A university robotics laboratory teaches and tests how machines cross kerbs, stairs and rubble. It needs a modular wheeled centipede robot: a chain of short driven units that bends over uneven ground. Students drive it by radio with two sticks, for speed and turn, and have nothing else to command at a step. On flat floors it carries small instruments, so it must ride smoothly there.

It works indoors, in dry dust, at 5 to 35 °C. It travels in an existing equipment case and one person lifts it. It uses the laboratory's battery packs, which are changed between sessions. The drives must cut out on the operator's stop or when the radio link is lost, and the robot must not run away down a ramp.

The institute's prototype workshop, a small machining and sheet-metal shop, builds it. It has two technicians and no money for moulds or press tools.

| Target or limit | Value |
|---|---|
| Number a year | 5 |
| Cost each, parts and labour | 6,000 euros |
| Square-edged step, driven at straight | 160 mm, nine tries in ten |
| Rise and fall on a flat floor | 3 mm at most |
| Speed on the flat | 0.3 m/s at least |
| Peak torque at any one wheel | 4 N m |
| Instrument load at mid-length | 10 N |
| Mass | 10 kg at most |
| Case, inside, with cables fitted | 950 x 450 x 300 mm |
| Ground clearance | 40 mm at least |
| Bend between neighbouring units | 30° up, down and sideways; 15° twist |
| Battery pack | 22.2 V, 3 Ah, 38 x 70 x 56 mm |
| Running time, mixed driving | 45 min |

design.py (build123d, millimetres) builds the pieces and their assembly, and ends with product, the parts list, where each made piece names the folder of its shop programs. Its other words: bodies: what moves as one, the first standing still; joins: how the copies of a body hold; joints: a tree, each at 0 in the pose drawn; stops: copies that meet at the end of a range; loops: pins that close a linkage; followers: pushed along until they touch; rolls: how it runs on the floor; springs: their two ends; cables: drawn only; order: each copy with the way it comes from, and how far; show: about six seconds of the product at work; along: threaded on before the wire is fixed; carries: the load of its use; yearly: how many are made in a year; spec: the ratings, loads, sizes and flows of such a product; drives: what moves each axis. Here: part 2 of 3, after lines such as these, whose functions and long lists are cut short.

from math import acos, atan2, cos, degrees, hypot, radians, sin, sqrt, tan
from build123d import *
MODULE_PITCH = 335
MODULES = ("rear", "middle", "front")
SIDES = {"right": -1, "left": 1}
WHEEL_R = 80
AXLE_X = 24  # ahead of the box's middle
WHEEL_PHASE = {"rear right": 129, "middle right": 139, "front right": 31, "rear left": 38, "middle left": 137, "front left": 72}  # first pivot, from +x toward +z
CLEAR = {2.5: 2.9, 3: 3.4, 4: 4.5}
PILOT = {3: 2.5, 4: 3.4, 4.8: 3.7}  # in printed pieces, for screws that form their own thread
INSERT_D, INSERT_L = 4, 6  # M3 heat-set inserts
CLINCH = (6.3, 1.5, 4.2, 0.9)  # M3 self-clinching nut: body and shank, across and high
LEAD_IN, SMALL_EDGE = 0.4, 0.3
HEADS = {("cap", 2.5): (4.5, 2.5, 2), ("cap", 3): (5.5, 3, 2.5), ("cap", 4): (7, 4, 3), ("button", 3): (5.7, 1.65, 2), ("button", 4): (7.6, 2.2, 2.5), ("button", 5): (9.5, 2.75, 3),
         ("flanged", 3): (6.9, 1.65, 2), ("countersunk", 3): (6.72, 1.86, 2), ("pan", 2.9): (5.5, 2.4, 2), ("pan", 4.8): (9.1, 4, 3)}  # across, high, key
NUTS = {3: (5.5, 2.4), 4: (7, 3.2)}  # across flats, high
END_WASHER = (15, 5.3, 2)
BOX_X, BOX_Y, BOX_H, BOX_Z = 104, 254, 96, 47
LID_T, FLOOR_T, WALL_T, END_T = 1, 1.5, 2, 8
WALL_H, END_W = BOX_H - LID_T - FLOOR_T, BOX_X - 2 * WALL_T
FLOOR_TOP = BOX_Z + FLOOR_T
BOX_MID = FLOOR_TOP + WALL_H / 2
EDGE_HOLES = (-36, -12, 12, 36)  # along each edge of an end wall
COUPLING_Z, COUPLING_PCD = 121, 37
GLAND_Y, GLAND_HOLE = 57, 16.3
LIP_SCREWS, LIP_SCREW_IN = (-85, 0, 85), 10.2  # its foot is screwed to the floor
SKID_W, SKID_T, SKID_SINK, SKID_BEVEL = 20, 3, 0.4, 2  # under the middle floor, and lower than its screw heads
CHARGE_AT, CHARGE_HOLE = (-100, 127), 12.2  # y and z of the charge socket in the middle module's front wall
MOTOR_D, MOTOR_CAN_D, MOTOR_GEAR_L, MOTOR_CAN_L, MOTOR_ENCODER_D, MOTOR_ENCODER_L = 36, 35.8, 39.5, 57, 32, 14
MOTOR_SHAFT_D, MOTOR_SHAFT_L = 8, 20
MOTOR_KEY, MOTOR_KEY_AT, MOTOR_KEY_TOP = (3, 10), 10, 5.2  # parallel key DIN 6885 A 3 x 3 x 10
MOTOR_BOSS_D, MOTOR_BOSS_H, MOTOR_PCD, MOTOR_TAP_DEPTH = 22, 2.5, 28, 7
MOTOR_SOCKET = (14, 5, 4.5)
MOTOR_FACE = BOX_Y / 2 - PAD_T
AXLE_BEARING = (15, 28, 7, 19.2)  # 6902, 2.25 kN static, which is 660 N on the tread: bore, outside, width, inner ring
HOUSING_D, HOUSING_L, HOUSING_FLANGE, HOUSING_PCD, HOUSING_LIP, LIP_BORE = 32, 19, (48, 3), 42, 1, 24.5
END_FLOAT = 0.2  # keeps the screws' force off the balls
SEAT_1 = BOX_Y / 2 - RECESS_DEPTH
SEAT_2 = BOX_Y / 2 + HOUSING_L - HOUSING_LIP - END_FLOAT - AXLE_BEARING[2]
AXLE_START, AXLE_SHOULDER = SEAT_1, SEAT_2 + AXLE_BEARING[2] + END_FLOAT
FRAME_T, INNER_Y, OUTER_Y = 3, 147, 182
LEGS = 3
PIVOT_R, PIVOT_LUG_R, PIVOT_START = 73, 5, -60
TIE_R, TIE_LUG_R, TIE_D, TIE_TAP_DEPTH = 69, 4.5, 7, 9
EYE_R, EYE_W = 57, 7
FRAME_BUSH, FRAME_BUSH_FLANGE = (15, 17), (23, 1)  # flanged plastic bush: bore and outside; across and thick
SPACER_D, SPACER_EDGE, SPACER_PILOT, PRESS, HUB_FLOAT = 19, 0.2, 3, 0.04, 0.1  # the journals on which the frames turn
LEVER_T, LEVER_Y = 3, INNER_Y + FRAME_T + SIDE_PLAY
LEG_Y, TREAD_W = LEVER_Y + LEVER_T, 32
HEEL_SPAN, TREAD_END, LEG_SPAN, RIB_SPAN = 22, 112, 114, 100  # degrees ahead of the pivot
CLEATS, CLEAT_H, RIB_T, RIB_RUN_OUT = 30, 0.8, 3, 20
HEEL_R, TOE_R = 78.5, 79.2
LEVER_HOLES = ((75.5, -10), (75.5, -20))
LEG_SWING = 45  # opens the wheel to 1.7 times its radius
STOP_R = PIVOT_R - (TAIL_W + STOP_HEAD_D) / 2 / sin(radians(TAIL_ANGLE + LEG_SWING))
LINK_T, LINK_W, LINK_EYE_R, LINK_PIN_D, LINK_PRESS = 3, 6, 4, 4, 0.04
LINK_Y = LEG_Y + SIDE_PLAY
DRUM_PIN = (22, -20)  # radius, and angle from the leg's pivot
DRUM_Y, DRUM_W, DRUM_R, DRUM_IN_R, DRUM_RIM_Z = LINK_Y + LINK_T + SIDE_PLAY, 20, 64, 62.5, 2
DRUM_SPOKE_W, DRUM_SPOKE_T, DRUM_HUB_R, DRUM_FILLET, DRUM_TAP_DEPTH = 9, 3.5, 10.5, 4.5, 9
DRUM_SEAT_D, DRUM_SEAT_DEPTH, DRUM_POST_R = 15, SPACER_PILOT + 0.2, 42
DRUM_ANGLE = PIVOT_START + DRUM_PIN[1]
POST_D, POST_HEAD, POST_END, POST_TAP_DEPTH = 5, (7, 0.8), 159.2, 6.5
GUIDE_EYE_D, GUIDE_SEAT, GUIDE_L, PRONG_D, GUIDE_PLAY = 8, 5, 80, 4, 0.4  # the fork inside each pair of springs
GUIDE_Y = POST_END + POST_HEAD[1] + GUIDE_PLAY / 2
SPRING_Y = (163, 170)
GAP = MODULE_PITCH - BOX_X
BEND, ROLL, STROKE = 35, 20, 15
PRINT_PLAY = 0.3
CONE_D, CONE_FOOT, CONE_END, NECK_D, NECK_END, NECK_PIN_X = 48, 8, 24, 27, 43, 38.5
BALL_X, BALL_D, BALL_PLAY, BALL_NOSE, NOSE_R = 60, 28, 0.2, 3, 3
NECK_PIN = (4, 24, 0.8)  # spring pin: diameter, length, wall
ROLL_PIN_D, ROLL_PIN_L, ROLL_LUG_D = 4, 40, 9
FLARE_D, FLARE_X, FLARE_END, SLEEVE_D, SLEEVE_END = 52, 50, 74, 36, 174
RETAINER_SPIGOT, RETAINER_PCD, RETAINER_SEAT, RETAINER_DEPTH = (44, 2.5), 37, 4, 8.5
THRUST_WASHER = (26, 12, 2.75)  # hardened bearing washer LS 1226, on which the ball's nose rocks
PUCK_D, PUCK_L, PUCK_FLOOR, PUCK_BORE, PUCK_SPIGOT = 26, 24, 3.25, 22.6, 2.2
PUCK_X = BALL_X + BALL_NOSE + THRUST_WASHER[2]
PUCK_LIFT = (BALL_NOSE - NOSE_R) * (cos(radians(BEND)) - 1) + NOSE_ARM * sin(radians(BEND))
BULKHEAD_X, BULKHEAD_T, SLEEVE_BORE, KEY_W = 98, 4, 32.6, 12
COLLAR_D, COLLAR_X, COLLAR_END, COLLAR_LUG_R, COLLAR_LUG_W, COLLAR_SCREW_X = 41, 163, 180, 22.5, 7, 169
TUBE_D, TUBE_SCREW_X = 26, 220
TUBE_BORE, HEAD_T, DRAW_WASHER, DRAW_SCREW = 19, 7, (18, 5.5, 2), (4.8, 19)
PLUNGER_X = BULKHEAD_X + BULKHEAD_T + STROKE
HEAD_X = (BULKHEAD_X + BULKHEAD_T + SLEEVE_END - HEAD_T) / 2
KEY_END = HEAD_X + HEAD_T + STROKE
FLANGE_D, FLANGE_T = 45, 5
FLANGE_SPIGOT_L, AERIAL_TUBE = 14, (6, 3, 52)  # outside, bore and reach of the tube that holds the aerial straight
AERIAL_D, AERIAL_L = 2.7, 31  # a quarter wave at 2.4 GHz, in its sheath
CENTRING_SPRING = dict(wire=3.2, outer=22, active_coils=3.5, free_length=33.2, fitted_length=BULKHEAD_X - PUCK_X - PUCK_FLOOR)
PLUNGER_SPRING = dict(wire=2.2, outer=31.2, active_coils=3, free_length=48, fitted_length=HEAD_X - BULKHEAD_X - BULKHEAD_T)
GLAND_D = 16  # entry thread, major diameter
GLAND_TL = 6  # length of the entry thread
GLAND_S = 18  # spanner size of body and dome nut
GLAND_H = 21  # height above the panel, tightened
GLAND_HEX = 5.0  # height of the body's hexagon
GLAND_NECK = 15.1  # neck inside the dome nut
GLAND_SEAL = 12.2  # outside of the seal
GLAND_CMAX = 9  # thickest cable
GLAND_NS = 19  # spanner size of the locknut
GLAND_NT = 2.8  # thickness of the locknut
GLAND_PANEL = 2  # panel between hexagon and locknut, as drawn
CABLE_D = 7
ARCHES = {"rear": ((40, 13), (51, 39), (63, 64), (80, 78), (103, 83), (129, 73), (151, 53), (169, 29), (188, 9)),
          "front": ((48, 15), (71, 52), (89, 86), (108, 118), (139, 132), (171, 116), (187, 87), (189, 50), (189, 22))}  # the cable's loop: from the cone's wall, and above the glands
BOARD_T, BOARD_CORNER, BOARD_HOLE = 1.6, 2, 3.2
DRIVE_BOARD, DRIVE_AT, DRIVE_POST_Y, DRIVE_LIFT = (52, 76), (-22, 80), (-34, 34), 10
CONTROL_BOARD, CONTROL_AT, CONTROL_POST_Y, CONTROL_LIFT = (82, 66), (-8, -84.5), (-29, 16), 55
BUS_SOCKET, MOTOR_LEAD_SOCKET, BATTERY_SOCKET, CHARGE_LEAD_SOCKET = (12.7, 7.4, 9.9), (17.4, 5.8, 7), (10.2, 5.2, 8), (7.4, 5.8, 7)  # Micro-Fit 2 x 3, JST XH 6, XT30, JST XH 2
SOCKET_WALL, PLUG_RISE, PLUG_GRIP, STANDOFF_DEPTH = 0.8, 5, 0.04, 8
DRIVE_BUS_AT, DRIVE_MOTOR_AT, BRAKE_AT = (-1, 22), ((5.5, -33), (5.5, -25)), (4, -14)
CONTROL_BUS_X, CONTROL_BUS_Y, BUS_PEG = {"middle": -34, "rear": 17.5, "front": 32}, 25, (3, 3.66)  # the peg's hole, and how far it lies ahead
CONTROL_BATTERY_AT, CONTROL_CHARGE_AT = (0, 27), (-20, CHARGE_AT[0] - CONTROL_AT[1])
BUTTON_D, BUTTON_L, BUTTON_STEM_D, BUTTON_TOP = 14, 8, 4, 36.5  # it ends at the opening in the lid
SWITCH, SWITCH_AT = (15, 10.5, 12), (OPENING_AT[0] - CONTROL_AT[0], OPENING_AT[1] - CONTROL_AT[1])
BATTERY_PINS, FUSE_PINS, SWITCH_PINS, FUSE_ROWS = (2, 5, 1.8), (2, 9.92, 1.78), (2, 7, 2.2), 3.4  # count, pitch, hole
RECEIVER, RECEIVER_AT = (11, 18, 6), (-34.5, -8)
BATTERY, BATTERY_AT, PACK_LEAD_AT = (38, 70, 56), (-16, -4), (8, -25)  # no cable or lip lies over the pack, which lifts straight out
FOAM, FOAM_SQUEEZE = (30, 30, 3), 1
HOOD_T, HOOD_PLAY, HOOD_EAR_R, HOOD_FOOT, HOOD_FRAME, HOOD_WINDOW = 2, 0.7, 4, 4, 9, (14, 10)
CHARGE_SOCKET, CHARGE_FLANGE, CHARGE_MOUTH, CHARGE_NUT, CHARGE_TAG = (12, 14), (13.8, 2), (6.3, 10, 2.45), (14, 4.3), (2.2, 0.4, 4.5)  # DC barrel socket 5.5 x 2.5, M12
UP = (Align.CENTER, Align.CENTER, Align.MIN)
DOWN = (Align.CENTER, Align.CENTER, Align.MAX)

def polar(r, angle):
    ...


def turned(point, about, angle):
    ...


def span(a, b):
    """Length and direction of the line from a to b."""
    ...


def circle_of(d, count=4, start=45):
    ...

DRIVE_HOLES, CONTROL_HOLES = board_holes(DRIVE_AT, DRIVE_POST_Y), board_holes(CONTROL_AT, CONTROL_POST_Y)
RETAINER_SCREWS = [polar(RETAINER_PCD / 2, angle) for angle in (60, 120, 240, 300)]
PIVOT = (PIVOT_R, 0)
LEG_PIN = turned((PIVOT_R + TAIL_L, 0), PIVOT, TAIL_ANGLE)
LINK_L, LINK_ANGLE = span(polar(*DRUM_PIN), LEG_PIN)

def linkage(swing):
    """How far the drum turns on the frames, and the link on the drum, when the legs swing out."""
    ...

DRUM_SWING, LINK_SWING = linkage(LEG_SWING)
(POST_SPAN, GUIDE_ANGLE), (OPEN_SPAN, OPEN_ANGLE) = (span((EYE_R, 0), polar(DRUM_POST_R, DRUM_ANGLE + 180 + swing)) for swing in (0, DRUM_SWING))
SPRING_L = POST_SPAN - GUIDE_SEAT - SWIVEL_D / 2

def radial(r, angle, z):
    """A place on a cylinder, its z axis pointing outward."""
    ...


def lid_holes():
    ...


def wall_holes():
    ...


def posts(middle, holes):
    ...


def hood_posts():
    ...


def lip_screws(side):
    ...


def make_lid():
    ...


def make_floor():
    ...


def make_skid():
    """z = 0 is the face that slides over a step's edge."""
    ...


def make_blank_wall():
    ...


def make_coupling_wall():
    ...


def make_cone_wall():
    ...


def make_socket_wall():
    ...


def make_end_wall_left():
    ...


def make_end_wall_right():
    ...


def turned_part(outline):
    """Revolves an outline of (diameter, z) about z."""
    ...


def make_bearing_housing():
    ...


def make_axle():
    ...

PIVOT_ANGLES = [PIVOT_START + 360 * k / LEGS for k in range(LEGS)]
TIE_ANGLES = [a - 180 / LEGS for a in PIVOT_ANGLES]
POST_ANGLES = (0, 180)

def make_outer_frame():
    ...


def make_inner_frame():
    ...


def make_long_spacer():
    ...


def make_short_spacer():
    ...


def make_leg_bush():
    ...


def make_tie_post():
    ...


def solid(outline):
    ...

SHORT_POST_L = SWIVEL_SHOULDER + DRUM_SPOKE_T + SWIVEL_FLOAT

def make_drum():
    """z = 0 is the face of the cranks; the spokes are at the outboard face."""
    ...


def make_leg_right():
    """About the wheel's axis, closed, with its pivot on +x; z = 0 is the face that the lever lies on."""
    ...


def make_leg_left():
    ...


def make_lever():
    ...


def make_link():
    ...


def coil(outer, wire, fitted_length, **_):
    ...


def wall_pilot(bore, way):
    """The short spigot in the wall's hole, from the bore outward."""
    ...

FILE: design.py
def make_sleeve():
    """About the ball's centre."""
    bulkhead, end, pilot, step = BULKHEAD_X - BALL_X, SLEEVE_END - BALL_X, RETAINER_SPIGOT[0] + PRINT_PLAY, RETAINER_SPIGOT[1] - PRINT_PLAY
    with BuildPart() as sleeve:
        puck = PUCK_D + 2 * BALL_PLAY
        add(turned_part([(pilot, 0), (pilot, -step), (FLARE_D, -step), (FLARE_D, 0), (SLEEVE_D, FLARE_END - BALL_X), (SLEEVE_D, end - LEAD_IN), (SLEEVE_D - 2 * LEAD_IN, end),
                         (SLEEVE_BORE + 2 * LEAD_IN, end), (SLEEVE_BORE, end - LEAD_IN), (SLEEVE_BORE, bulkhead + BULKHEAD_T), (0, bulkhead + BULKHEAD_T), (0, bulkhead), (puck, bulkhead), (puck, 0)]))
        fillet([e for e in sleeve.edges().filter_by(GeomType.CIRCLE) if abs(e.center().Z - FLARE_END + BALL_X) < 0.01], CONE_FOOT)
        Sphere(BALL_D / 2 + BALL_PLAY, mode=Mode.SUBTRACT)
        Cylinder((ROLL_LUG_D + PRINT_PLAY) / 2, ROLL_PIN_L + 2 + 2 * PRINT_PLAY, rotation=(0, 90, 0), mode=Mode.SUBTRACT)  # pockets of the retainer's lugs, which shut the pin in
        with Locations((0, 0, bulkhead + BULKHEAD_T)):  # the square post that keys the plunger
            Box(KEY_W, KEY_W, KEY_END - BULKHEAD_X - BULKHEAD_T, align=UP)
        chamfer([e for e in sleeve.edges() if abs(e.center().Z - KEY_END + BALL_X) < 0.01 and e.geom_type == GeomType.LINE and e.length < KEY_W + 1], LEAD_IN)
        with Locations((0, 0, KEY_END - BALL_X)):
            Cylinder(PILOT[DRAW_SCREW[0]] / 2, DRAW_SCREW[1], align=DOWN, mode=Mode.SUBTRACT)
        with Locations(RETAINER_SCREWS):
            Cylinder(INSERT_D / 2, INSERT_L + 1, align=UP, mode=Mode.SUBTRACT)
        with Locations([radial(SLEEVE_D / 2, 90 * k, COLLAR_SCREW_X - BALL_X) for k in range(4)]):
            Cylinder(1.55, SLEEVE_D - SLEEVE_BORE + 1, mode=Mode.SUBTRACT)
    return sleeve.part


PUCK = [(THRUST_WASHER[1] - 0.1 - 2 * SMALL_EDGE, -PUCK_SPIGOT), (THRUST_WASHER[1] - 0.1, SMALL_EDGE - PUCK_SPIGOT), (THRUST_WASHER[1] - 0.1, 0), (PUCK_D, 0), (PUCK_D, PUCK_L - LEAD_IN), (PUCK_D - 2 * LEAD_IN, PUCK_L)]


def make_puck():
    """z = 0 carries the thrust washer; the spring lies in the cup."""
    with BuildPart() as puck:
        add(solid(PUCK))
        with Locations((0, 0, PUCK_FLOOR)):
            Cylinder(PUCK_BORE / 2, PUCK_L, align=UP, mode=Mode.SUBTRACT)
    return puck.part


def make_centring_spring():
    return coil(**CENTRING_SPRING)


def make_plunger_spring():
    return coil(**PLUNGER_SPRING)


def make_plunger():
    """z = 0 is the nose, which stops it at the bulkhead; the floor of its bore stops it at the washer on the sleeve's post."""
    head, end = HEAD_X - PLUNGER_X, GAP - FLANGE_T - PLUNGER_X
    head_d = SLEEVE_BORE - 2 * PRINT_PLAY
    with BuildPart() as plunger:
        add(turned_part([(0, 0), (TUBE_D - 2, 0), (TUBE_D, 1), (TUBE_D, head), (head_d, head), (head_d, head + HEAD_T), (TUBE_D, head + HEAD_T),
                         (TUBE_D, end), (TUBE_BORE + 2 * LEAD_IN, end), (TUBE_BORE, end - LEAD_IN), (TUBE_BORE, head + HEAD_T), (0, head + HEAD_T)]))
        Box(KEY_W + 2 * PRINT_PLAY, KEY_W + 2 * PRINT_PLAY, head + HEAD_T, align=UP, mode=Mode.SUBTRACT)
        with Locations([radial(0, 90 * k, TUBE_SCREW_X - PLUNGER_X) for k in range(4)]):
            Cylinder(PILOT[4] / 2, TUBE_D, align=UP, mode=Mode.SUBTRACT)
    return plunger.part


def make_collar():
    length, floor = COLLAR_END - COLLAR_X, SLEEVE_END - COLLAR_X
    with BuildPart() as collar:
        with BuildSketch():
            Circle(COLLAR_D / 2)
            for angle in (0, 90):
                RectangleRounded(2 * COLLAR_LUG_R, COLLAR_LUG_W, 1, rotation=angle)
        extrude(amount=length)
        chamfer(collar.faces().sort_by(Axis.Z)[-1].edges(), LEAD_IN)
        Cylinder((SLEEVE_D + PRINT_PLAY) / 2, floor, align=UP, mode=Mode.SUBTRACT)
        Hole(TUBE_D / 2 + PRINT_PLAY)
        with Locations([radial(0, 90 * k, COLLAR_SCREW_X - COLLAR_X) for k in range(4)]):
            Cylinder(PILOT[3] / 2, COLLAR_D, align=UP, mode=Mode.SUBTRACT)
    return collar.part


def make_flange():
    """z = 0 lies on the wall."""
    spigot, end, (tube, bore, reach) = TUBE_BORE - PRINT_PLAY, -FLANGE_T - FLANGE_SPIGOT_L, AERIAL_TUBE
    with BuildPart() as flange:
        add(turned_part([*wall_pilot(bore, 1), (FLANGE_D, 0), (FLANGE_D, LEAD_IN - FLANGE_T), (FLANGE_D - 2 * LEAD_IN, -FLANGE_T), (spigot, -FLANGE_T), (spigot, end + 1),
                         (spigot - 2, end), (tube, end), (tube, -reach), (bore, -reach)]))
        with Locations(circle_of(COUPLING_PCD)):
            Hole(CLEAR[3] / 2)
        with Locations([radial(tube / 2 + 1, 90 * k, TUBE_SCREW_X - GAP) for k in range(4)]):
            Cylinder(PILOT[4] / 2, TUBE_BORE, align=UP, mode=Mode.SUBTRACT)
    return flange.part


# ======== Bought parts


def key_socket(af, top, depth):
    with BuildPart() as hexagon:
        with BuildSketch(Plane.XY.offset(top)):
            RegularPolygon(af / 2, 6, major_radius=False)
        extrude(amount=-depth)
    return hexagon.part


def make_screw(kind, d, length):
    across, high, key = HEADS[kind, d]
    head = {"cap": [(d, 0), (across, 0), (across, 0.9 * high), (0.9 * across, high)],
            "countersunk": [(d, -high), (across, 0)]}.get(kind, [(d, 0), (across, 0), (across, 0.15 * high), (0.8 * across, 0.65 * high), (0.5 * across, high)])
    top = head[-1][1]
    with BuildPart() as screw:
        add(turned_part([(0, -length), (0.77 * d, -length), (d, 0.12 * d - length), *head, (0, top)]))
        add(key_socket(key, top, 0.55 * high), mode=Mode.SUBTRACT)
    return screw.part


def make_set_screw(d, length):
    with BuildPart() as screw:
        add(turned_part([(0, -length), (0.77 * d, -length), (d, 0.12 * d - length), (d, 0), (0, 0)]))
        add(key_socket(d / 2, 0, 1.5), mode=Mode.SUBTRACT)
    return screw.part


def make_shoulder_screw(d, length, thread, thread_l, head, high):
    """z = 0 is the end of the shoulder."""
    with BuildPart() as screw:
        add(turned_part([(0, -thread_l), (0.77 * thread, -thread_l), (thread, 0.12 * thread - thread_l), (thread, 0), (d - 0.01, 0), (d - 0.01, length), (head, length),
                         (head, length + high - 0.3), (head - 0.6, length + high), (0, length + high)]))
        add(key_socket(d / 2, length + high, high / 2), mode=Mode.SUBTRACT)
    return screw.part


def hexagon(af, high):
    with BuildPart() as body:
        Cylinder(0.578 * af, high, align=UP)
        chamfer(body.faces().sort_by(Axis.Z)[-1].edges(), 0.05 * af)
        add(key_socket(af, high, high), mode=Mode.INTERSECT)
    return body.part


def make_nut(d, af, high):
    with BuildPart() as nut:
        add(hexagon(af, high))
        Hole(d / 2)
    return nut.part


def make_dome_nut():
    af, high = NUTS[4]
    with BuildPart() as nut:
        Cylinder(3.3, 2 * af / 1.75, align=UP)
        fillet(nut.faces().sort_by(Axis.Z)[-1].edges(), 3)
        add(hexagon(af, high))
        Cylinder(2, 1.5 * high, align=UP, mode=Mode.SUBTRACT)
    return nut.part


def ring(outside, bore, high, align=UP):
    with BuildPart() as part:
        Cylinder(outside / 2, high, align=align)
        Hole(bore / 2)
    return part.part


def make_dowel(d, length):
    with BuildPart() as pin:
        Cylinder(d / 2, length, align=UP)
        chamfer(pin.edges().filter_by(GeomType.CIRCLE), 0.3)
    return pin.part


def make_inner_ring(bearing):
    return ring(bearing[3], bearing[0], bearing[2])


def make_outer_ring(bearing):
    with BuildPart() as outer:
        Cylinder(bearing[1] / 2, bearing[2], align=UP)
        Hole(bearing[3] / 2 + 0.05)
        with Locations(Rot(0, 0, 0), Pos(0, 0, bearing[2]) * Rot(180, 0, 0)):  # the seals lie below the faces
            Cylinder(bearing[1] / 2 - 1.4, 0.3, align=UP, mode=Mode.SUBTRACT)
    return outer.part


def make_frame_bush():
    """z = 0 is the underside of the flange."""
    bore, outside, (flange, thick) = FRAME_BUSH[0] + 0.03, FRAME_BUSH[1] + 0.04, FRAME_BUSH_FLANGE
    return turned_part([(bore, -FRAME_T), (outside - 2 * SMALL_EDGE, -FRAME_T), (outside, SMALL_EDGE - FRAME_T), (outside, 0), (flange, 0), (flange, thick), (bore + 2 * SMALL_EDGE, thick), (bore, thick - SMALL_EDGE)])


def make_spring_pin():
    """Drawn as fitted: free, it is half a millimetre thicker."""
    d, length, wall = NECK_PIN
    with BuildPart() as pin:
        Cylinder((d + PRESS) / 2, length)
        chamfer(pin.edges().filter_by(GeomType.CIRCLE), wall / 2)
        Hole(d / 2 - wall)
        Box(0.12 * d, d, length, align=(Align.CENTER, Align.MAX, Align.CENTER), mode=Mode.SUBTRACT)
    return pin.part


def make_clinch_nut():
    body, high, shank, deep = CLINCH
    return turned_part([(3, -deep), (shank, -deep), (shank, 0), (body, 0), (body, high), (3, high)])


def make_charge_socket():
    """z = 0 lies on the wall; the centre pin and two solder tags are drawn as one with the body"""
    mouth, deep, pin = CHARGE_MOUTH
    with BuildPart() as socket:
        Cylinder(CHARGE_SOCKET[0] / 2, CHARGE_SOCKET[1], align=DOWN)
        Cylinder(CHARGE_FLANGE[0] / 2, CHARGE_FLANGE[1], align=UP)
        chamfer(socket.edges().group_by(Axis.Z)[-1], LEAD_IN)
        with Locations((0, 0, CHARGE_FLANGE[1] - deep)):
            Cylinder(mouth / 2, deep, align=UP, mode=Mode.SUBTRACT)
            Cylinder(pin / 2, deep - 1, align=UP)
        with Locations((0, 0, -CHARGE_SOCKET[1]), (0, -4, -CHARGE_SOCKET[1])):
            Box(*CHARGE_TAG, align=DOWN)
    return socket.part


def make_gearbox():
    with BuildPart() as box:
        Cylinder(MOTOR_D / 2, MOTOR_GEAR_L, align=DOWN)
        chamfer(box.edges().filter_by(GeomType.CIRCLE), LEAD_IN)
        Cylinder(MOTOR_BOSS_D / 2 - 0.02, MOTOR_BOSS_H, align=UP)
        with Locations(circle_of(MOTOR_PCD)):
            Cylinder(1.5, MOTOR_TAP_DEPTH, align=DOWN, mode=Mode.SUBTRACT)
        Cylinder(MOTOR_SHAFT_D / 2 + 0.1, 2 * MOTOR_TAP_DEPTH, mode=Mode.SUBTRACT)
    return box.part


MOTOR_END = MOTOR_GEAR_L + MOTOR_CAN_L + MOTOR_ENCODER_L


def make_motor():
    with BuildPart() as motor:
        with Locations((0, 0, -MOTOR_GEAR_L)):
            Cylinder(MOTOR_CAN_D / 2, MOTOR_CAN_L, align=DOWN)
            fillet(motor.edges().group_by(Axis.Z)[0], 1)
            Cylinder(MOTOR_ENCODER_D / 2, MOTOR_CAN_L + MOTOR_ENCODER_L, align=DOWN)
        with Locations(Pos(0, 0, MOTOR_ENCODER_L / 2 - MOTOR_END) * Rot(90, 0, 0)):  # six-way socket, on the encoder's side
            Box(*MOTOR_SOCKET[:2], MOTOR_ENCODER_D / 2 + MOTOR_SOCKET[2], align=UP)
    return motor.part


def make_motor_shaft():
    with BuildPart() as shaft:
        with Locations((0, 0, MOTOR_SHAFT_L)):
            Cylinder(MOTOR_SHAFT_D / 2, MOTOR_SHAFT_L + MOTOR_TAP_DEPTH, align=DOWN)
        chamfer(shaft.edges().group_by(Axis.Z)[-1], LEAD_IN)
        with BuildSketch(Plane.YZ):  # its key comes fitted
            with Locations((0, MOTOR_KEY_AT)):
                SlotOverall(MOTOR_KEY[1], MOTOR_KEY[0], rotation=90)
        extrude(amount=MOTOR_KEY_TOP)
    return shaft.part


def gland_helper(s, z, h):
    with BuildPart() as hexagon:
        with Locations((0, 0, z)):
            Cylinder(0.578 * s, h, align=(Align.CENTER, Align.CENTER, Align.MIN))
        chamfer(hexagon.faces().sort_by(Axis.Z)[-1].edges(), 0.05 * s)
        with BuildSketch(Plane.XY.offset(z)):
            RegularPolygon(s / 2, 6, major_radius=False)
        extrude(amount=h, mode=Mode.INTERSECT)
    return hexagon.part


def make_gland_body():
    r, top = GLAND_D / 2, 0.66 * GLAND_H
    with BuildPart() as body:
        add(gland_helper(GLAND_S, 0, GLAND_HEX))
        with BuildSketch(Plane.XZ):  # entry thread below, neck for the dome nut above
            Polygon((0, -GLAND_TL), (r - 0.7, -GLAND_TL), (r, 0.7 - GLAND_TL), (r, 0.5), (GLAND_NECK / 2, 0.5), (GLAND_NECK / 2, top), (0, top), align=None)
        revolve(axis=Axis.Z)
        with BuildSketch(Plane.XZ):  # cable bore, and the pocket of the seal
            Polygon((0, -GLAND_TL - 1), (GLAND_CMAX / 2 + 0.4, -GLAND_TL - 1), (GLAND_CMAX / 2 + 0.4, GLAND_HEX), (GLAND_SEAL / 2, GLAND_HEX), (GLAND_SEAL / 2, top + 1), (0, top + 1), align=None)
        revolve(axis=Axis.Z, mode=Mode.SUBTRACT)
    return body.part


def make_gland_seal():
    with BuildPart() as seal:
        with BuildSketch(Plane.XZ):
            Polygon((GLAND_CMAX / 2, GLAND_HEX), (GLAND_SEAL / 2 - 0.05, GLAND_HEX), (GLAND_SEAL / 2 - 0.05, 0.7 * GLAND_H), (GLAND_CMAX / 2 + 0.6, 0.93 * GLAND_H), (GLAND_CMAX / 2, 0.93 * GLAND_H), align=None)
        revolve(axis=Axis.Z)
    return seal.part


def make_gland_dome_nut():
    low, mouth = GLAND_HEX + 1, GLAND_CMAX / 2 + 0.7
    with BuildPart() as nut:
        add(gland_helper(GLAND_S, low, 0.64 * GLAND_H - low))
        with BuildSketch(Plane.XZ):  # the rounded dome
            with BuildLine():
                Polyline((0, low), (0.48 * GLAND_S, low), (0.48 * GLAND_S, 0.7 * GLAND_H))
                RadiusArc((0.48 * GLAND_S, 0.7 * GLAND_H), (mouth + 0.5, GLAND_H), -0.42 * GLAND_S)
                Polyline((mouth + 0.5, GLAND_H), (0, GLAND_H), (0, low))
            make_face()
        revolve(axis=Axis.Z)
        with BuildSketch(Plane.XZ):  # thread, then the cone that squeezes the seal
            Polygon((0, low - 1), (GLAND_NECK / 2 + 0.05, low - 1), (GLAND_NECK / 2 + 0.05, 0.67 * GLAND_H), (GLAND_SEAL / 2, 0.7 * GLAND_H + 0.1), (mouth, 0.93 * GLAND_H), (mouth, GLAND_H + 1), (0, GLAND_H + 1), align=None)
        revolve(axis=Axis.Z, mode=Mode.SUBTRACT)
    return nut.part


def make_gland_locknut():
    with BuildPart() as nut:
        add(gland_helper(GLAND_NS, GLAND_PANEL, GLAND_NT), rotation=(180, 0, 0))
        Cylinder(GLAND_D / 2 + 0.05, 4 * GLAND_H, mode=Mode.SUBTRACT)
    return nut.part


def make_standoff(length):
    with BuildPart() as standoff:
        Cylinder(0.59 * NUTS[3][0], length, align=UP)
        chamfer(standoff.edges().filter_by(GeomType.CIRCLE), 0.08 * NUTS[3][0])
        with BuildSketch():
            RegularPolygon(NUTS[3][0] / 2, 6, major_radius=False, rotation=30)
        extrude(amount=length, mode=Mode.INTERSECT)
        with Locations(Pos(0, 0, length), Rot(180, 0, 0)):
            Cylinder(1.5, min(length / 2, STANDOFF_DEPTH), align=DOWN, mode=Mode.SUBTRACT)
    return standoff.part


def make_socket(size):
    """A shrouded header; the slot in its wall keys the plug."""
    with BuildPart() as header:
        Box(*size, align=UP)
        with Locations((0, 0, 2)):
            Box(size[0] - 2 * SOCKET_WALL, size[1] - 2 * SOCKET_WALL, size[2], align=UP, mode=Mode.SUBTRACT)
            Box(2, size[1], size[2], align=(Align.CENTER, Align.MIN, Align.MIN), mode=Mode.SUBTRACT)
    return header.part


def make_plug(size):
    with BuildPart() as plug:
        with Locations((0, 0, 2)):
            Box(size[0] - 2 * SOCKET_WALL + PLUG_GRIP, size[1] - 2 * SOCKET_WALL + PLUG_GRIP, size[2] - 2 + PLUG_RISE, align=UP)
            Box(1.8, size[1] / 2, size[2] - 2, align=(Align.CENTER, Align.MIN, Align.MIN))
    return plug.part


def make_main_switch():
    with BuildPart() as switch:
        with Locations((0, 0, BUTTON_TOP)):  # the button, latched on and drawn as one with its body
            Cylinder(BUTTON_D / 2, BUTTON_L, align=DOWN)
        fillet(switch.edges().group_by(Axis.Z)[-1], 1)
        Cylinder(BUTTON_STEM_D / 2, BUTTON_TOP - BUTTON_L, align=UP)
        Box(*SWITCH, align=UP)
    return switch.part


def make_aerial():
    """z = 0 is the tip; the coaxial lead leaves at the other end."""
    with BuildPart() as aerial:
        Cylinder(AERIAL_D / 2, AERIAL_L, align=UP)
        chamfer(aerial.edges().filter_by(GeomType.CIRCLE), LEAD_IN)
    return aerial.part


def make_tread():
    """A ribbed strip, as it lies on a leg."""
    half, mean_r = (TREAD_END - HEEL_SPAN) / (2 * CLEATS - 1), WHEEL_R - CLEAT_H / 2
    with BuildPart() as tread:
        with BuildSketch():
            with BuildLine():
                for k in range(2 * CLEATS - 1):
                    start = -HEEL_SPAN - k * half
                    ThreePointArc(polar(mean_r, start), polar(WHEEL_R - CLEAT_H * (k % 2), start - half / 2), polar(mean_r, start - half))
                for end in (-HEEL_SPAN, -TREAD_END):
                    Line(polar(HEEL_R, end), polar(mean_r, end))
                CenterArc((0, 0), HEEL_R, -TREAD_END, TREAD_END - HEEL_SPAN)
            make_face()
        extrude(amount=TREAD_W)
    return tread.part


def block(size, edge):
    with BuildPart() as body:
        Box(*size, align=UP)
        fillet(body.edges().filter_by(Axis.Y), edge)
    return body.part


# ======== Where each copy stands, what it moves with, and how the robot goes together

PLACES, BODIES = {}, {"middle box": []}
JOINS, JOINTS, STOPS, LOOPS, FOLLOWERS, SPRINGS, DRIVES, TYRES, CABLES = ([] for _ in range(9))
FLIP = Rot(180, 0, 0)
ALONG_X = Location(Plane.YZ)
X, Y, Z = Vector(1, 0, 0), Vector(0, 1, 0), Vector(0, 0, 1)


def put(piece, body, place):
    """Adds a copy, and gives its name."""
    PLACES.setdefault(piece, []).append(place)
    name = f"{piece}-{len(PLACES[piece])}"
    BODIES.setdefault(body, []).append(name)
    return name


def at(place, *point):
    return (place * Pos(*point)).position


def way(place, *direction):
    return at(place, *direction) - place.position


def step(copies, direction=None, travel=None):
    copies = [copies] if isinstance(copies, str) else list(copies)
    return {"put": copies} if direction is None else {"put": copies, "from": direction, "travel": travel}


def lowered(copy, *moves):
    """It comes down through the open top of a box; the moves lead from its place to there."""
    return {"put": [copy], "path": [*moves, Z * BOX_H]}


def group(name, steps):
    return {"group": name, "steps": steps}


def screwed(piece, body, places, travel):
    """Screws, nuts or inserts that go in side by side, each along its own z."""
    return step([put(piece, body, p) for p in places], way(places[0], 0, 0, 1), travel)


def inserts(piece, host, body, places):
    fitted = screwed(piece, body, places, 12)
    JOINS.extend([name, host, "press"] for name in fitted["put"])  # knurled, and melted in with a hot tip
    return fitted


def hinge(name, on, moves, point, axis, swing=None, **more):
    JOINTS.append({"name": name, "type": "hinge", "on": on, "moves": moves, "at": point, "axis": axis, **({"range": sorted((0, swing))} if swing else {}), **more})


def module_x(module):
    return (MODULES.index(module) - 1) * MODULE_PITCH


def axle_place(module, side):
    """z runs outward along the axle, from the robot's middle."""
    return Pos(module_x(module) + AXLE_X, 0, WHEEL_R) * Rot(-90 * SIDES[side], 0, 0)


def wheel_place(module, side):
    return axle_place(module, side) * Rot(0, 0, -SIDES[side] * (WHEEL_PHASE[f"{module} {side}"] - PIVOT_START))


def drive(module, side):
    """An end wall with its motor, axle and bearings."""
    name, box, wheel = f"{module} {side}", f"{module} box", f"{module} {side} wheel"
    fixed, turning = axle_place(module, side), wheel_place(module, side) * Rot(0, 0, -SIDES[side] * DRUM_ANGLE)
    out = way(fixed, 0, 0, 1)
    wall = put(f"End wall {side}", box, Pos(module_x(module), SIDES[side] * BOX_Y / 2, BOX_MID) * Rot(90 * SIDES[side], 0, 0))
    gearbox, motor = (put(piece, box, fixed * Pos(0, 0, MOTOR_FACE) * Rot(0, 0, 90 - 90 * SIDES[side])) for piece in ("Gearbox", "Motor"))
    shaft = put("Motor shaft", wheel, turning * Pos(0, 0, MOTOR_FACE))
    axle = put("Axle", wheel, turning * Pos(0, 0, AXLE_START))
    housing = put("Bearing housing", box, fixed * Pos(0, 0, BOX_Y / 2))
    bearings = [[put("Axle bearing inner ring", wheel, fixed * Pos(0, 0, y)), put("Axle bearing outer ring", box, fixed * Pos(0, 0, y))] for y in (SEAT_1, SEAT_2)]
    JOINS.extend([inner, axle, "press"] for inner, _ in bearings)
    motor_screws = screwed("Motor screw", box, [fixed * Pos(*p, SEAT_1) for p in circle_of(MOTOR_PCD)], 14)
    housing_screws = screwed("Housing screw", box, [fixed * Pos(*p, BOX_Y / 2 + HOUSING_FLANGE[1]) for p in circle_of(HOUSING_PCD)], 25)
    hinge(wheel, box, wheel, fixed.position + out * (SEAT_1 + SEAT_2 + AXLE_BEARING[2]) / 2, Y)
    # 1.65 A at the rated torque and 2.2 A at the peak; a leg that lifts its half of a module on a step asks 1.9 N m.
    DRIVES.append({"joint": wheel, "by": [gearbox, shaft], "rated": 3, "peak": 4, "speed": 360})
    return [group(f"{name} axle", [step(axle), step(bearings[0], -out, 10), step(bearings[1], out, 50)]),
            group(f"{name} drive", [step(wall), step([gearbox, motor, shaft], -out, 30), motor_screws, step(f"@{name} axle", out, 25), step(housing, out, 65), housing_screws])]


def wheel(module, side):
    """Built on its outer frame, from the inboard side. Its hub is one piece by then, and it comes off the axle whole."""
    name, body, drum_body, hand = f"{module} {side}", f"{module} {side} frames", f"{module} {side} wheel", -SIDES[side]
    place = wheel_place(module, side)
    out = way(place, 0, 0, 1)
    opening = -Y  # the frames lag behind the drum, and the legs swing back from them

    def on(r, angle, y, heading=0):
        return place * Pos(*polar(r, hand * angle), y) * Rot(0, 0, hand * heading)

    def flat(origin, thickness):
        """A flat piece serves both sides: on the left it is turned over."""
        return origin * Pos(0, 0, thickness) * FLIP if hand < 0 else origin

    top, groups = OUTER_Y + FRAME_T, []
    for frame, y, seat in (("Outer", OUTER_Y, on(0, 0, OUTER_Y) * FLIP), ("Inner", INNER_Y, on(0, 0, INNER_Y + FRAME_T))):
        plate_copy, bush = put(f"{frame} frame", body, on(0, 0, y)), put("Frame bush", body, seat)
        JOINS.append([bush, plate_copy, "press"])
        groups.append(group(f"{name} {frame.lower()} frame", [step(plate_copy), step(bush, way(seat, 0, 0, 1), 8)]))
    stop_screws = screwed("Stop screw", body, [on(STOP_R, a, INNER_Y + FRAME_T) for a in PIVOT_ANGLES], 8)
    groups[-1]["steps"].append(stop_screws)
    ties = [put("Tie post", body, on(TIE_R, a, INNER_Y + FRAME_T)) for a in TIE_ANGLES]
    drum = put("Drum", drum_body, on(0, 0, DRUM_Y, DRUM_ANGLE))
    spacers = [put("Long spacer", drum_body, on(0, 0, DRUM_Y) * FLIP), put("Short spacer", drum_body, on(0, 0, DRUM_Y + DRUM_W))]
    JOINS.extend([spacer_copy, drum, "press"] for spacer_copy in spacers)
    groups.append(group(f"{name} drum", [step(drum), step(spacers[0], -out, 8), step(spacers[1], out, 8)]))
    hinge(body, drum_body, body, on(0, 0, DRUM_Y + DRUM_W / 2).position, opening, -DRUM_SWING)
    spring_steps, swivel_screws = [], []
    for k, angle in enumerate(POST_ANGLES, 1):
        guide_body, swivel_body, swivel_at = f"{name} guide {k}", f"{name} swivel {k}", (DRUM_POST_R, DRUM_ANGLE + 180 + angle)
        guide_place = on(EYE_R, angle, GUIDE_Y, angle + GUIDE_ANGLE)
        along = way(guide_place, 1, 0, 0)
        guide = put("Spring guide", guide_body, guide_place)
        swivel = put("Short spring post", swivel_body, on(*swivel_at, POST_END, angle + GUIDE_ANGLE))
        swivel_screws.append(put("Swivel screw", swivel_body, on(*swivel_at, POST_END + SHORT_POST_L)))
        seats = [guide_place * radial(GUIDE_SEAT, 0, y - GUIDE_Y) for y in SPRING_Y]
        springs = [put("Return spring", guide_body, seat) for seat in seats]
        SPRINGS.extend({"copy": spring, "from": [guide_body, seat.position], "to": [swivel_body, at(seat, 0, 0, SPRING_L)]} for spring, seat in zip(springs, seats))
        groups.append(group(guide_body, [step(guide), step(springs, along, 80), step(swivel, along, 10)]))
        spring_steps.append(step(f"@{guide_body}", -out, 30))
        level = sum(SPRING_Y) / 2
        hinge(guide_body, body, guide_body, on(EYE_R, angle, level).position, opening, OPEN_ANGLE - GUIDE_ANGLE)
        JOINTS.append({"name": swivel_body, "type": "slide", "on": guide_body, "moves": swivel_body, "at": on(*swivel_at, level).position, "axis": along, "range": [OPEN_SPAN - POST_SPAN, 0]})
        LOOPS.append({"between": [swivel_body, drum_body], "at": on(*swivel_at, DRUM_Y + DRUM_W - DRUM_SPOKE_T / 2).position, "axis": Y})
    treads, link_screws, (pin_r, pin_angle) = [], [], span((0, 0), LEG_PIN)
    for k, angle in enumerate(PIVOT_ANGLES):
        leg_body, link_body = f"{name} leg {k + 1}", f"{name} link {k + 1}"
        leg = put(f"Leg {side}", leg_body, on(0, 0, LEG_Y, angle))
        tread = put("Tread", leg_body, flat(on(0, 0, LEG_Y, angle), TREAD_W))
        lever = put("Lever", leg_body, flat(on(0, 0, LEVER_Y, angle), LEVER_T))
        pin = put("Link pin", leg_body, on(pin_r, angle + pin_angle, LEVER_Y))
        drum_pin = (DRUM_PIN[0], angle + DRUM_PIN[1])
        link = put("Link", link_body, on(*drum_pin, LINK_Y, angle + LINK_ANGLE))
        link_screws.append(on(*drum_pin, DRUM_Y) * FLIP)
        JOINS.extend([[pin, lever, "press"], [tread, leg, "glue"]])
        outward = on(1, angle - (HEEL_SPAN + TREAD_END) / 2, 0).position - place.position
        groups += [group(f"{leg_body} link", [step(pin), step(link, -out, 10)]),
                   group(f"{leg_body} lever", [step(lever), step(f"@{leg_body} link", out, 10)]),
                   group(leg_body, [step(leg), step(tread, outward, 30), step(f"@{leg_body} lever", -out, 15),
                                    screwed("Lever screw", leg_body, [on(r, angle + a, LEVER_Y) * FLIP for r, a in LEVER_HOLES], 16)])]
        treads.append(tread)
        hinge(leg_body, body, leg_body, on(PIVOT_R, angle, LEG_Y + TREAD_W / 2).position, opening, LEG_SWING, holds_by="load")
        hinge(link_body, drum_body, link_body, on(*drum_pin, LINK_Y + LINK_T / 2).position, opening, LINK_SWING)
        LOOPS.append({"between": [link_body, leg_body], "at": on(pin_r, angle + pin_angle, LINK_Y + LINK_T / 2).position, "axis": Y})
        STOPS.extend([{"joint": leg_body, "at": 0, "between": [leg, ties[k]]}, {"joint": leg_body, "at": LEG_SWING, "between": [lever, stop_screws["put"][k]]}])
    TYRES.append([drum_body, *treads])  # between two treads the heel of a leg touches too
    steps = [step(f"@{name} outer frame"), step(ties, -out, 10), screwed("Tie screw", body, [on(TIE_R, a, top) for a in TIE_ANGLES], 14), step(f"@{name} drum", -out, 45),
             *spring_steps, step([put("Long spring post", body, on(EYE_R, a, POST_END)) for a in POST_ANGLES], -out, 30),
             screwed("Post screw", body, [on(EYE_R, a, top) for a in POST_ANGLES], 12), step(swivel_screws, out, 15),
             step([put("Leg bush", body, on(PIVOT_R, a, INNER_Y)) for a in PIVOT_ANGLES], -out, 10),
             *[step(f"@{name} leg {k + 1}", -out, 45) for k in range(LEGS)], screwed("Link screw", drum_body, link_screws, 15), step(f"@{name} inner frame", -out, 15),
             screwed("Pivot screw", body, [on(PIVOT_R, a, INNER_Y) * FLIP for a in PIVOT_ANGLES], 50), screwed("Tie screw", body, [on(TIE_R, a, INNER_Y) * FLIP for a in TIE_ANGLES], 14),
             screwed("Pivot nut", body, [on(PIVOT_R, a, top) for a in PIVOT_ANGLES], 12), screwed("Dome nut", body, [on(PIVOT_R, a, top + NUTS[4][1]) for a in PIVOT_ANGLES], 10)]
    # The hexagon carries the torque, and the end screw only clamps the hub on the axle's shoulder. Dome nuts lock the pivots; the wheel's other metal threads take thread lock.
    return [*groups, group(drum_body, steps), step(f"@{drum_body}", out, 45), screwed("End washer", drum_body, [on(0, 0, top + END_FLOAT)], 5),
            screwed("End screw", drum_body, [on(0, 0, top + END_FLOAT + END_WASHER[2])], 16)]


def drive_board_top(module):
    return Pos(module_x(module) + DRIVE_AT[0], DRIVE_AT[1], FLOOR_TOP + DRIVE_LIFT + BOARD_T)


def feed_place(module):
    """The control board's socket for a module lies on its side, and faces left over the motors."""
    return CONTROL_TOP * Location(Plane((CONTROL_BUS_X[module], CONTROL_BOARD[1] / 2 - BUS_SOCKET[2], BUS_SOCKET[1] / 2), x_dir=-X, z_dir=Y))


CONTROL_TOP = Pos(*CONTROL_AT, FLOOR_TOP + CONTROL_LIFT + BOARD_T)
ACROSS = Rot(0, 0, 90)

def standoffs(piece, module, spots):
    """The steps that stand them on the floor."""
    body, x = f"{module} box", module_x(module)
    return [step([put(piece, body, Pos(x + a, b, FLOOR_TOP)) for a, b in spots], Z, 10), screwed("Button screw", body, [Pos(x + a, b, BOX_Z) * FLIP for a, b in spots], 10)]


def circuit_board(piece, body, top, holes, sockets, parts=()):
    """A board with its sockets and large parts: its group, the steps that screw it down, and those that plug its leads in."""
    plate_copy = put(piece, body, top * Pos(0, 0, -BOARD_T))
    headers = [put(f"{kind} socket", body, place) for kind, _, place in sockets]
    plugs = [put(f"{kind} plug", body, place) for _, kind, place in sockets]
    soldered = headers + [put(part, body, top * Pos(*spot)) for part, spot in parts]
    JOINS.extend([part, plate_copy, "solder"] for part in soldered)
    JOINS.extend([plug, header, "press"] for plug, header in zip(plugs, headers))  # it holds by its contacts, and a bus plug by its latch too
    name = f"{body} {piece.lower()}"
    return (group(name, [step(plate_copy), step(soldered, Z, 10)]), [step(f"@{name}", Z, 20), screwed("Button screw", body, [top * Pos(*p) for p in holes], 10)],
            [lowered(plug, way(place, 0, 0, 14), X * (CONTROL_AT[0] - place.position.X) / 2) if kind == "Feed" else step(plug, Z, 15) for plug, (kind, _, place) in zip(plugs, sockets)])


def electrics(module):
    """Gives the groups that are built aside, the steps on the floor, and those that wait until the modules are joined."""
    body, top = f"{module} box", drive_board_top(module)
    sockets = [("Bus", "Bus", top * Pos(*DRIVE_BUS_AT)), *[("Motor", "Motor", top * Pos(*p)) for p in DRIVE_MOTOR_AT]]
    board_group, fitted, last = circuit_board("Drive board", body, top, DRIVE_HOLES, sockets)
    groups, steps = [board_group], [*standoffs("Short standoff", module, posts(DRIVE_AT, DRIVE_HOLES)), *fitted]
    if module == "middle":
        sockets = [*[("Feed", "Bus", feed_place(m)) for m in MODULES], ("Charge lead", "Charge lead", CONTROL_TOP * Pos(*CONTROL_CHARGE_AT)), ("Battery", "Battery", CONTROL_TOP * Pos(*CONTROL_BATTERY_AT))]
        board_group, fitted, plugs = circuit_board("Control board", body, CONTROL_TOP, CONTROL_HOLES, sockets, [("Main switch", SWITCH_AT), ("Receiver", RECEIVER_AT)])
        hood = put("Battery hood", body, Pos(*BATTERY_AT, FLOOR_TOP))
        pad = put("Foam pad", body, Pos(*BATTERY_AT, FLOOR_TOP + BATTERY[2] - FOAM_SQUEEZE))
        JOINS.append([pad, hood, "glue"])
        groups += [board_group, group("battery hood", [step(hood), step(pad, -Z, 65)])]
        steps += [*standoffs("Long standoff", module, posts(CONTROL_AT, CONTROL_HOLES) + hood_posts()), *fitted]
        hood_top = FLOOR_TOP + BATTERY[2] + FOAM[2] - FOAM_SQUEEZE + HOOD_T
        last += [*plugs[:-1], step(put("Battery", body, Pos(*BATTERY_AT, FLOOR_TOP)), Z, 100), step("@battery hood", Z, 100),  # the pack goes in last, and comes out first
                 screwed("Flange screw", body, [Pos(*p, hood_top) for p in hood_posts()], 14), plugs[-1]]
    return groups, steps, last


def long_wall(module, side):
    """The wall at the module's back (-1) or front (1): its steps on the bench, those that screw it on, and those that fit its gland."""
    body, x = f"{module} box", module_x(module) + side * BOX_X / 2
    place = Location(Plane((x, 0, BOX_MID), x_dir=Y * -side, z_dir=X * -side))
    fixing = [screwed("Box screw", body, [place * Pos(*p) * FLIP for p in wall_holes()], 10)]
    if not 0 <= MODULES.index(module) + side < len(MODULES):
        return [step(put("Blank wall", body, place))], fixing, []
    piece = "Coupling wall" if side < 0 else "Socket wall" if module == "middle" else "Cone wall"
    wall, spots = put(piece, body, place), [Pos(module_x(module) + a, b, BOX_Z) for a, b in lip_screws(side)]
    nuts = screwed("Clinch nut", body, [spot * Pos(0, 0, FLOOR_T + WALL_T) for spot in spots], 5)
    JOINS.extend([nut, wall, "press"] for nut in nuts["put"])
    bench = [step(wall), nuts]
    if piece == "Socket wall":
        mouth = Pos(x, *CHARGE_AT) * Rot(0, 90, 0)
        bench += [step(put("Charge socket", body, mouth), X, 22), step(put("Charge nut", body, mouth * Pos(0, 0, -WALL_T) * FLIP), -X, 20)]
    gland = Pos(x, GLAND_Y, COUPLING_Z) * Rot(0, 90 * side, 0)
    if module == "middle":  # the skids lie under the feet of both walls, and share their screws
        skids = [step([put("Skid", body, Pos(module_x(module), y, BOX_Z - SKID_T)) for y in LIP_SCREWS], -Z, 10)] if side < 0 else []
        fixing += [*skids, screwed("Motor screw", body, [spot * Pos(0, 0, SKID_SINK - SKID_T) * FLIP for spot in spots], 14)]
    else:
        fixing.append(screwed("Button screw", body, [spot * FLIP for spot in spots], 10))
    return (bench, fixing,
            [step([put(f"Gland {part}", body, gland) for part in ("body", "seal", "dome")], X * side, 12), lowered(put("Gland nut", body, gland), X * -side * 15)])


def coupling(behind, ahead):
    """From the cone on the front wall of one module to the flange on the back wall of the next.
    Gives the steps on the two walls, the groups that are built aside, and the steps that join the modules."""
    name = behind if ahead == "middle" else ahead
    cone_body, body, puck_body, tube_body = f"{behind} box", f"{name} sleeve", f"{name} puck", f"{ahead} box"
    origin = Pos(module_x(behind) + BOX_X / 2, 0, COUPLING_Z) * ALONG_X

    def on(x, point=(0, 0)):
        return origin * Pos(*point, x)

    def around(piece, owner, r, x):
        return [screwed(piece, owner, [origin * radial(r, 90 * k, x)], 10) for k in range(4)]

    cone, stud, flange = put("Cone", cone_body, on(0)), put("Ball stud", cone_body, on(BALL_X)), put("Flange", tube_body, on(GAP))
    sleeve, retainer, collar = put("Sleeve", body, on(BALL_X)), put("Retainer", body, on(BALL_X)), put("Collar", body, on(COLLAR_X))
    pin, neck_pin = put("Roll pin", body, origin * radial(-ROLL_PIN_L / 2, 0, BALL_X)), put("Neck pin", cone_body, origin * radial(0, 0, NECK_PIN_X))
    JOINS.extend([neck_pin, host, "press"] for host in (stud, cone))
    puck, washer = put("Centring puck", puck_body, on(PUCK_X)), put("Thrust washer", puck_body, on(BALL_X + BALL_NOSE))
    plunger, draw_washer = put("Plunger", tube_body, on(PLUNGER_X)), put("Draw washer", body, on(KEY_END))
    seats = [("Centring spring", puck_body, PUCK_X + PUCK_FLOOR, body, BULKHEAD_X), ("Plunger spring", body, BULKHEAD_X + BULKHEAD_T, tube_body, HEAD_X),
             ("Plunger spring", tube_body, HEAD_X + HEAD_T, body, SLEEVE_END)]
    springs = [put(piece, body, on(start)) for piece, _, start, _, _ in seats]
    SPRINGS.extend({"copy": spring, "from": [a, on(start).position], "to": [b, on(end).position]} for spring, (_, a, start, b, end) in zip(springs, seats))
    forward = 1 if behind == "middle" else -1  # the joints count from the middle module outward
    ball = {"name": f"{name} ball", "type": "ball", "at": on(BALL_X).position, "axis": X, "range": {"tilt": [-BEND, BEND], "lean": [-BEND, BEND], "turn": [-ROLL, ROLL]}, "holds_by": [washer, stud]}
    slide = {"name": f"{name} slide", "type": "slide", "at": on(HEAD_X).position, "axis": X * forward, "range": [-STROKE, STROKE]}
    chain, joints = ["middle box", body, f"{name} box"], [ball, slide][::forward]
    JOINTS.extend({**joint, "on": a, "moves": b} for joint, a, b in zip(joints, chain, chain[1:]))
    JOINTS.append({"name": puck_body, "type": "slide", "on": body, "moves": puck_body, "at": on(PUCK_X).position, "axis": X, "range": [0, PUCK_LIFT]})
    FOLLOWERS.append({"joint": puck_body, "between": [washer, stud], "toward": -1})
    STOPS.extend([{"joint": slide["name"], "at": -STROKE, "between": [plunger, sleeve]}, {"joint": slide["name"], "at": STROKE, "between": [plunger, draw_washer]}])
    bolts = circle_of(COUPLING_PCD)
    # Ball, washer and puck are greased. The retainer's screws take hold before the centring spring is loaded, and draw it in.
    groups = [group(f"{name} stud", [step(retainer), step(stud, X, 45), step(pin, Y, 50)]),
              group(f"{name} coupling", [step(sleeve), inserts("Insert M3", sleeve, body, [on(BALL_X, p) * FLIP for p in RETAINER_SCREWS]), step(springs[0], -X, 45), step(puck, -X, 40), step(washer, -X, 15),
                                         step(f"@{name} stud", -X, 15), screwed("Retainer screw", body, [on(BALL_X - RETAINER_SEAT, p) * FLIP for p in RETAINER_SCREWS], 18),
                                         step(springs[1], X, 80), step(plunger, X, 65), step(draw_washer, X, 75), screwed("Draw screw", body, [on(KEY_END + DRAW_WASHER[2])], 90),
                                         step(springs[2], X, 90), step(collar, X, 70), *around("Collar screw", body, COLLAR_LUG_R, COLLAR_SCREW_X)]),
              group(f"{name} cone", [step(cone), inserts("Insert M3", cone, cone_body, [on(0, p) * FLIP for p in bolts]), step(f"@{name} coupling", X, 30), step(neck_pin, -Y, 30)])]
    on_front_wall = [step(f"@{name} cone", X, 10), screwed("Housing screw", cone_body, [on(-WALL_T, p) * FLIP for p in bolts], 12)]
    on_back_wall = [step(flange, -X, 10), screwed("Flange screw", tube_body, [on(GAP - FLANGE_T, p) * FLIP for p in bolts], 14), screwed("Flange nut", tube_body, [on(GAP + WALL_T, p) * ACROSS for p in bolts], 8)]
    if ahead == "middle":  # the aerial's lead is threaded through the flange, and its radiator is bonded into the tube's end with epoxy
        aerial = put("Aerial", tube_body, on(GAP - AERIAL_TUBE[2]))
        JOINS.append([aerial, flange, "glue"])
        on_back_wall.append(step(aerial, -X, AERIAL_L + 5))
    return on_front_wall, on_back_wall, groups, around("Tube screw", tube_body, TUBE_D / 2, TUBE_SCREW_X)


def robot():
    order, closing, walls, joined = [], [], {(m, side): long_wall(m, side) for m in MODULES for side in (-1, 1)}, {}
    for behind, ahead in zip(MODULES, MODULES[1:]):
        on_front_wall, on_back_wall, groups, joined[ahead] = coupling(behind, ahead)
        walls[behind, 1][0].extend(on_front_wall)
        walls[ahead, -1][0].extend(on_back_wall)
        order += groups
    for module in MODULES:
        body, x = f"{module} box", module_x(module)
        steps = [step(put("Floor", body, Pos(x, 0, BOX_Z)))]
        for side in SIDES:
            order += drive(module, side)
            steps.append(step(f"@{module} {side} drive", Z, 100))
        groups, boards, leads = electrics(module)
        order += groups
        steps += [screwed("Box screw", body, [Pos(x + a, b, BOX_Z) * FLIP for a, b in lid_holes()], 10), *boards]
        for side, wall in ((-1, "back wall"), (1, "front wall")):
            bench, fixing, gland = walls[module, side]
            order.append(group(f"{module} {wall}", bench))
            steps += [step(f"@{module} {wall}", X * side, 25), *fixing]
            closing += gland
        order.append(group(f"{module} module", steps))
        closing += [*leads, step(put("Lid", body, Pos(x, 0, FLOOR_TOP + WALL_H)), Z, 10),
                    screwed("Lid screw", body, [Pos(x + a, b, BOX_Z + BOX_H) for a, b in lid_holes() if abs(a) == EDGE_HOLES[-1]], 10)]
    order += [step("@middle module"), step("@rear module", -X, 55), *joined["middle"], step("@front module", X, 55), *joined["front"], *closing]
    return order + [s for module in MODULES for side in SIDES for s in wheel(module, side)]


def plug_end(place, size):
    return at(place, 0, 0, size[2] + PLUG_RISE)


def bent(d, *stops):
    """The points and directions of a cable that runs straight from stop to stop, with a bend of a little over three diameters at each."""
    stops, r = [Vector(stop) for stop in stops], 3.1 * d
    ways = [(b - a).normalized() for a, b in zip(stops, stops[1:])]
    found = [(stops[0], ways[0])]
    for corner, a, b in zip(stops[1:], ways, ways[1:]):
        half = radians(a.get_angle(b) / 2)
        found += [(corner - a * r * tan(half), a), (corner + (b - a).normalized() * r * (1 / cos(half) - 1), a + b), (corner + b * r * tan(half), b)]
    return found + [(stops[-1], ways[-1])]


def cable(d, *parts, finish="black rubber"):
    """parts: a body, and the points and directions of the cable on it."""
    CABLES.append({"d": d, "finish": finish, "through": [[body, point, Vector(direction).normalized()] for body, points in parts for point, direction in points]})


def backward(points):
    return [(point, -Vector(direction)) for point, direction in points[::-1]]


def wiring():
    """A bus cable is made up on the bench with both glands and plugs: a plug passes through the wall's hole and the gland's locknut."""
    motor_d, pack_d, thin_d, aerial_d = 4.6, 3, 3, 1.2

    def mouth(module, side):
        return Vector(module_x(module) + side * (BOX_X / 2 + GLAND_H), GLAND_Y, COUPLING_Z)

    def inlet(module):
        return plug_end(drive_board_top(module) * Pos(*DRIVE_BUS_AT), BUS_SOCKET)

    def from_drive_board(module, side):
        plug = inlet(module)
        return bent(CABLE_D, plug, (plug.X, plug.Y, COUPLING_Z), (plug.X, GLAND_Y, COUPLING_Z), mouth(module, side))

    def from_control_board(module, side):
        plug = plug_end(feed_place(module), BUS_SOCKET)
        return bent(CABLE_D, plug, plug + Y * 7, (plug.X, plug.Y + 30, COUPLING_Z), (plug.X, GLAND_Y, COUPLING_Z), mouth("middle", side))

    def loop(name, module):
        x = module_x(module) + BOX_X / 2
        spots = [Vector(x + along, GLAND_Y, COUPLING_Z + up) for along, up in ((GLAND_H, 0), *ARCHES[name], (GAP - GLAND_H, 0))]
        return [(b, (b - a).normalized() + (c - b).normalized()) for a, b, c in zip(spots, spots[1:], spots[2:])]

    cable(CABLE_D, ("rear box", from_drive_board("rear", 1)), ("rear sleeve", loop("rear", "rear")), ("middle box", backward(from_control_board("rear", -1))))
    cable(CABLE_D, ("middle box", from_control_board("front", 1)), ("front sleeve", loop("front", "middle")), ("front box", backward(from_drive_board("front", -1))))
    feed, plug = plug_end(feed_place("middle"), BUS_SOCKET), inlet("middle")
    cable(CABLE_D, ("middle box", bent(CABLE_D, feed, (feed.X, GLAND_Y - 12, feed.Z), (plug.X, GLAND_Y + 15, feed.Z), (plug.X, plug.Y, feed.Z), plug)))
    pack, power = Vector(*posts(BATTERY_AT, [PACK_LEAD_AT])[0], FLOOR_TOP + BATTERY[2]), plug_end(CONTROL_TOP * Pos(*CONTROL_BATTERY_AT), BATTERY_SOCKET)
    for pole, colour in ((-1, "red"), (1, "black")):
        a, b = (end + X * pole * BATTERY_PINS[1] / 2 for end in (pack, power))
        cable(pack_d, ("middle box", bent(pack_d, a, (a.X, a.Y, b.Z + 11), b + Z * 11, b)), finish=f"{colour} plastic")
    tags, charge = Vector(BOX_X / 2 - CHARGE_SOCKET[1] - CHARGE_TAG[2], *CHARGE_AT), plug_end(CONTROL_TOP * Pos(*CONTROL_CHARGE_AT), CHARGE_LEAD_SOCKET)
    cable(thin_d, ("middle box", bent(thin_d, tags, (charge.X, charge.Y, tags.Z), charge)), finish="red plastic")
    aerial = at(CONTROL_TOP, *RECEIVER_AT, RECEIVER[2])
    cable(aerial_d, ("middle box", bent(aerial_d, aerial, (aerial.X, aerial.Y, COUPLING_Z), (aerial.X, 0, COUPLING_Z), (AERIAL_L - BOX_X / 2 - AERIAL_TUBE[2], 0, COUPLING_Z))))
    for module in MODULES:
        starts = {side: Vector(module_x(module) + AXLE_X, sign * (MOTOR_FACE - MOTOR_END + MOTOR_ENCODER_L / 2), WHEEL_R + MOTOR_ENCODER_D / 2 + MOTOR_SOCKET[2]) for side, sign in SIDES.items()}
        near, far = (plug_end(drive_board_top(module) * Pos(*p), MOTOR_LEAD_SOCKET) for p in DRIVE_MOTOR_AT)
        level = starts["left"].Z + 3.15 * motor_d  # under the bus cables; the right motor's lead passes outside the left one's
        for start, turns, plug in ((starts["left"], [], near), (starts["right"], [(starts["right"].X + 12, far.Y, level)], far)):
            cable(motor_d, (f"{module} box", bent(motor_d, start, (start.X, start.Y, level), *turns, (plug.X, plug.Y, level), plug)), finish="grey plastic")


def standing(module, roll, swing):
    """The joints of an end module after so much travel, when its drums have run ahead of the frames and it stands on its legs."""
    lag, lean, turn = -linkage(swing)[0], 0, 0
    reach = MODULE_PITCH * (module == "front") + AXLE_X - BOX_X / 2 - BALL_X  # from the ball to the axle
    arc = [turned(polar(WHEEL_R, -angle), PIVOT, swing) for angle in range(0, LEG_SPAN + 1, 2)]

    def height(side):
        points = [turned(p, (0, 0), WHEEL_PHASE[f"{module} {side}"] + 360 * k / LEGS + lag - degrees(roll / WHEEL_R)) for k in range(LEGS) for p in arc]
        rolled = [(reach + x, turned((SIDES[side] * y, WHEEL_R - COUPLING_Z + z), (0, 0), turn)[1]) for x, z in points for y in (LEG_Y, LEG_Y + TREAD_W)]
        return COUPLING_Z - FLOOR_ROOM + min(turned(p, (0, 0), lean)[1] for p in rolled)

    for _ in range(20 * bool(swing)):
        right, left = height("right"), height("left")
        lean, turn = lean - degrees((right + left) / 4 / reach), turn + degrees((right - left) / 4 / OUTER_Y)
    return {"roll": roll, f"{module} ball.lean": round(lean, 1), f"{module} ball.turn": round(turn, 1), **{f"{module} {side} leg 1": swing for side in SIDES}}


def claw(module, roll, strides):
    """The treads stand still while the motors wind the legs out; the module walks on them, and they shut again."""
    opening = list(range(5, LEG_SWING + 1, 5))
    swings = [*opening, *[LEG_SWING] * strides, *opening[-2::-1], 0]
    return [{"move": standing(module, roll + STRIDE * k, swing), "seconds": 0.06, "steady": True} for k, swing in enumerate(swings, 1)]


STRIDE, FLOOR_ROOM = 8, 1.5
ORDER = robot()
wiring()

if __name__ == "__main__":
    def copies(piece, shape):
        return [place * shape for place in PLACES[piece]]

    assembly = Compound(children=[
        *copies("Lid", make_lid()),  # Lid
        *copies("Floor", make_floor()),  # Floor
        *copies("Skid", make_skid()),  # Skid
        *copies("Blank wall", make_blank_wall()),  # Blank wall
        *copies("Coupling wall", make_coupling_wall()),  # Coupling wall
        *copies("Cone wall", make_cone_wall()),  # Cone wall
        *copies("Socket wall", make_socket_wall()),  # Socket wall
        *copies("End wall left", make_end_wall_left()),  # End wall left
        *copies("End wall right", make_end_wall_right()),  # End wall right
        *copies("Bearing housing", make_bearing_housing()),  # Bearing housing
        *copies("Axle", make_axle()),  # Axle
        *copies("Outer frame", make_outer_frame()),  # Outer frame
        *copies("Inner frame", make_inner_frame()),  # Inner frame
        *copies("Tie post", make_tie_post()),  # Tie post
        *copies("Long spacer", make_long_spacer()),  # Long spacer
        *copies("Short spacer", make_short_spacer()),  # Short spacer
        *copies("Drum", make_drum()),  # Drum
        *copies("Leg right", make_leg_right()),  # Leg right
        *copies("Leg left", make_leg_left()),  # Leg left
        *copies("Leg bush", make_leg_bush()),  # Leg bush
        *copies("Lever", make_lever()),  # Lever
        *copies("Link", make_link()),  # Link
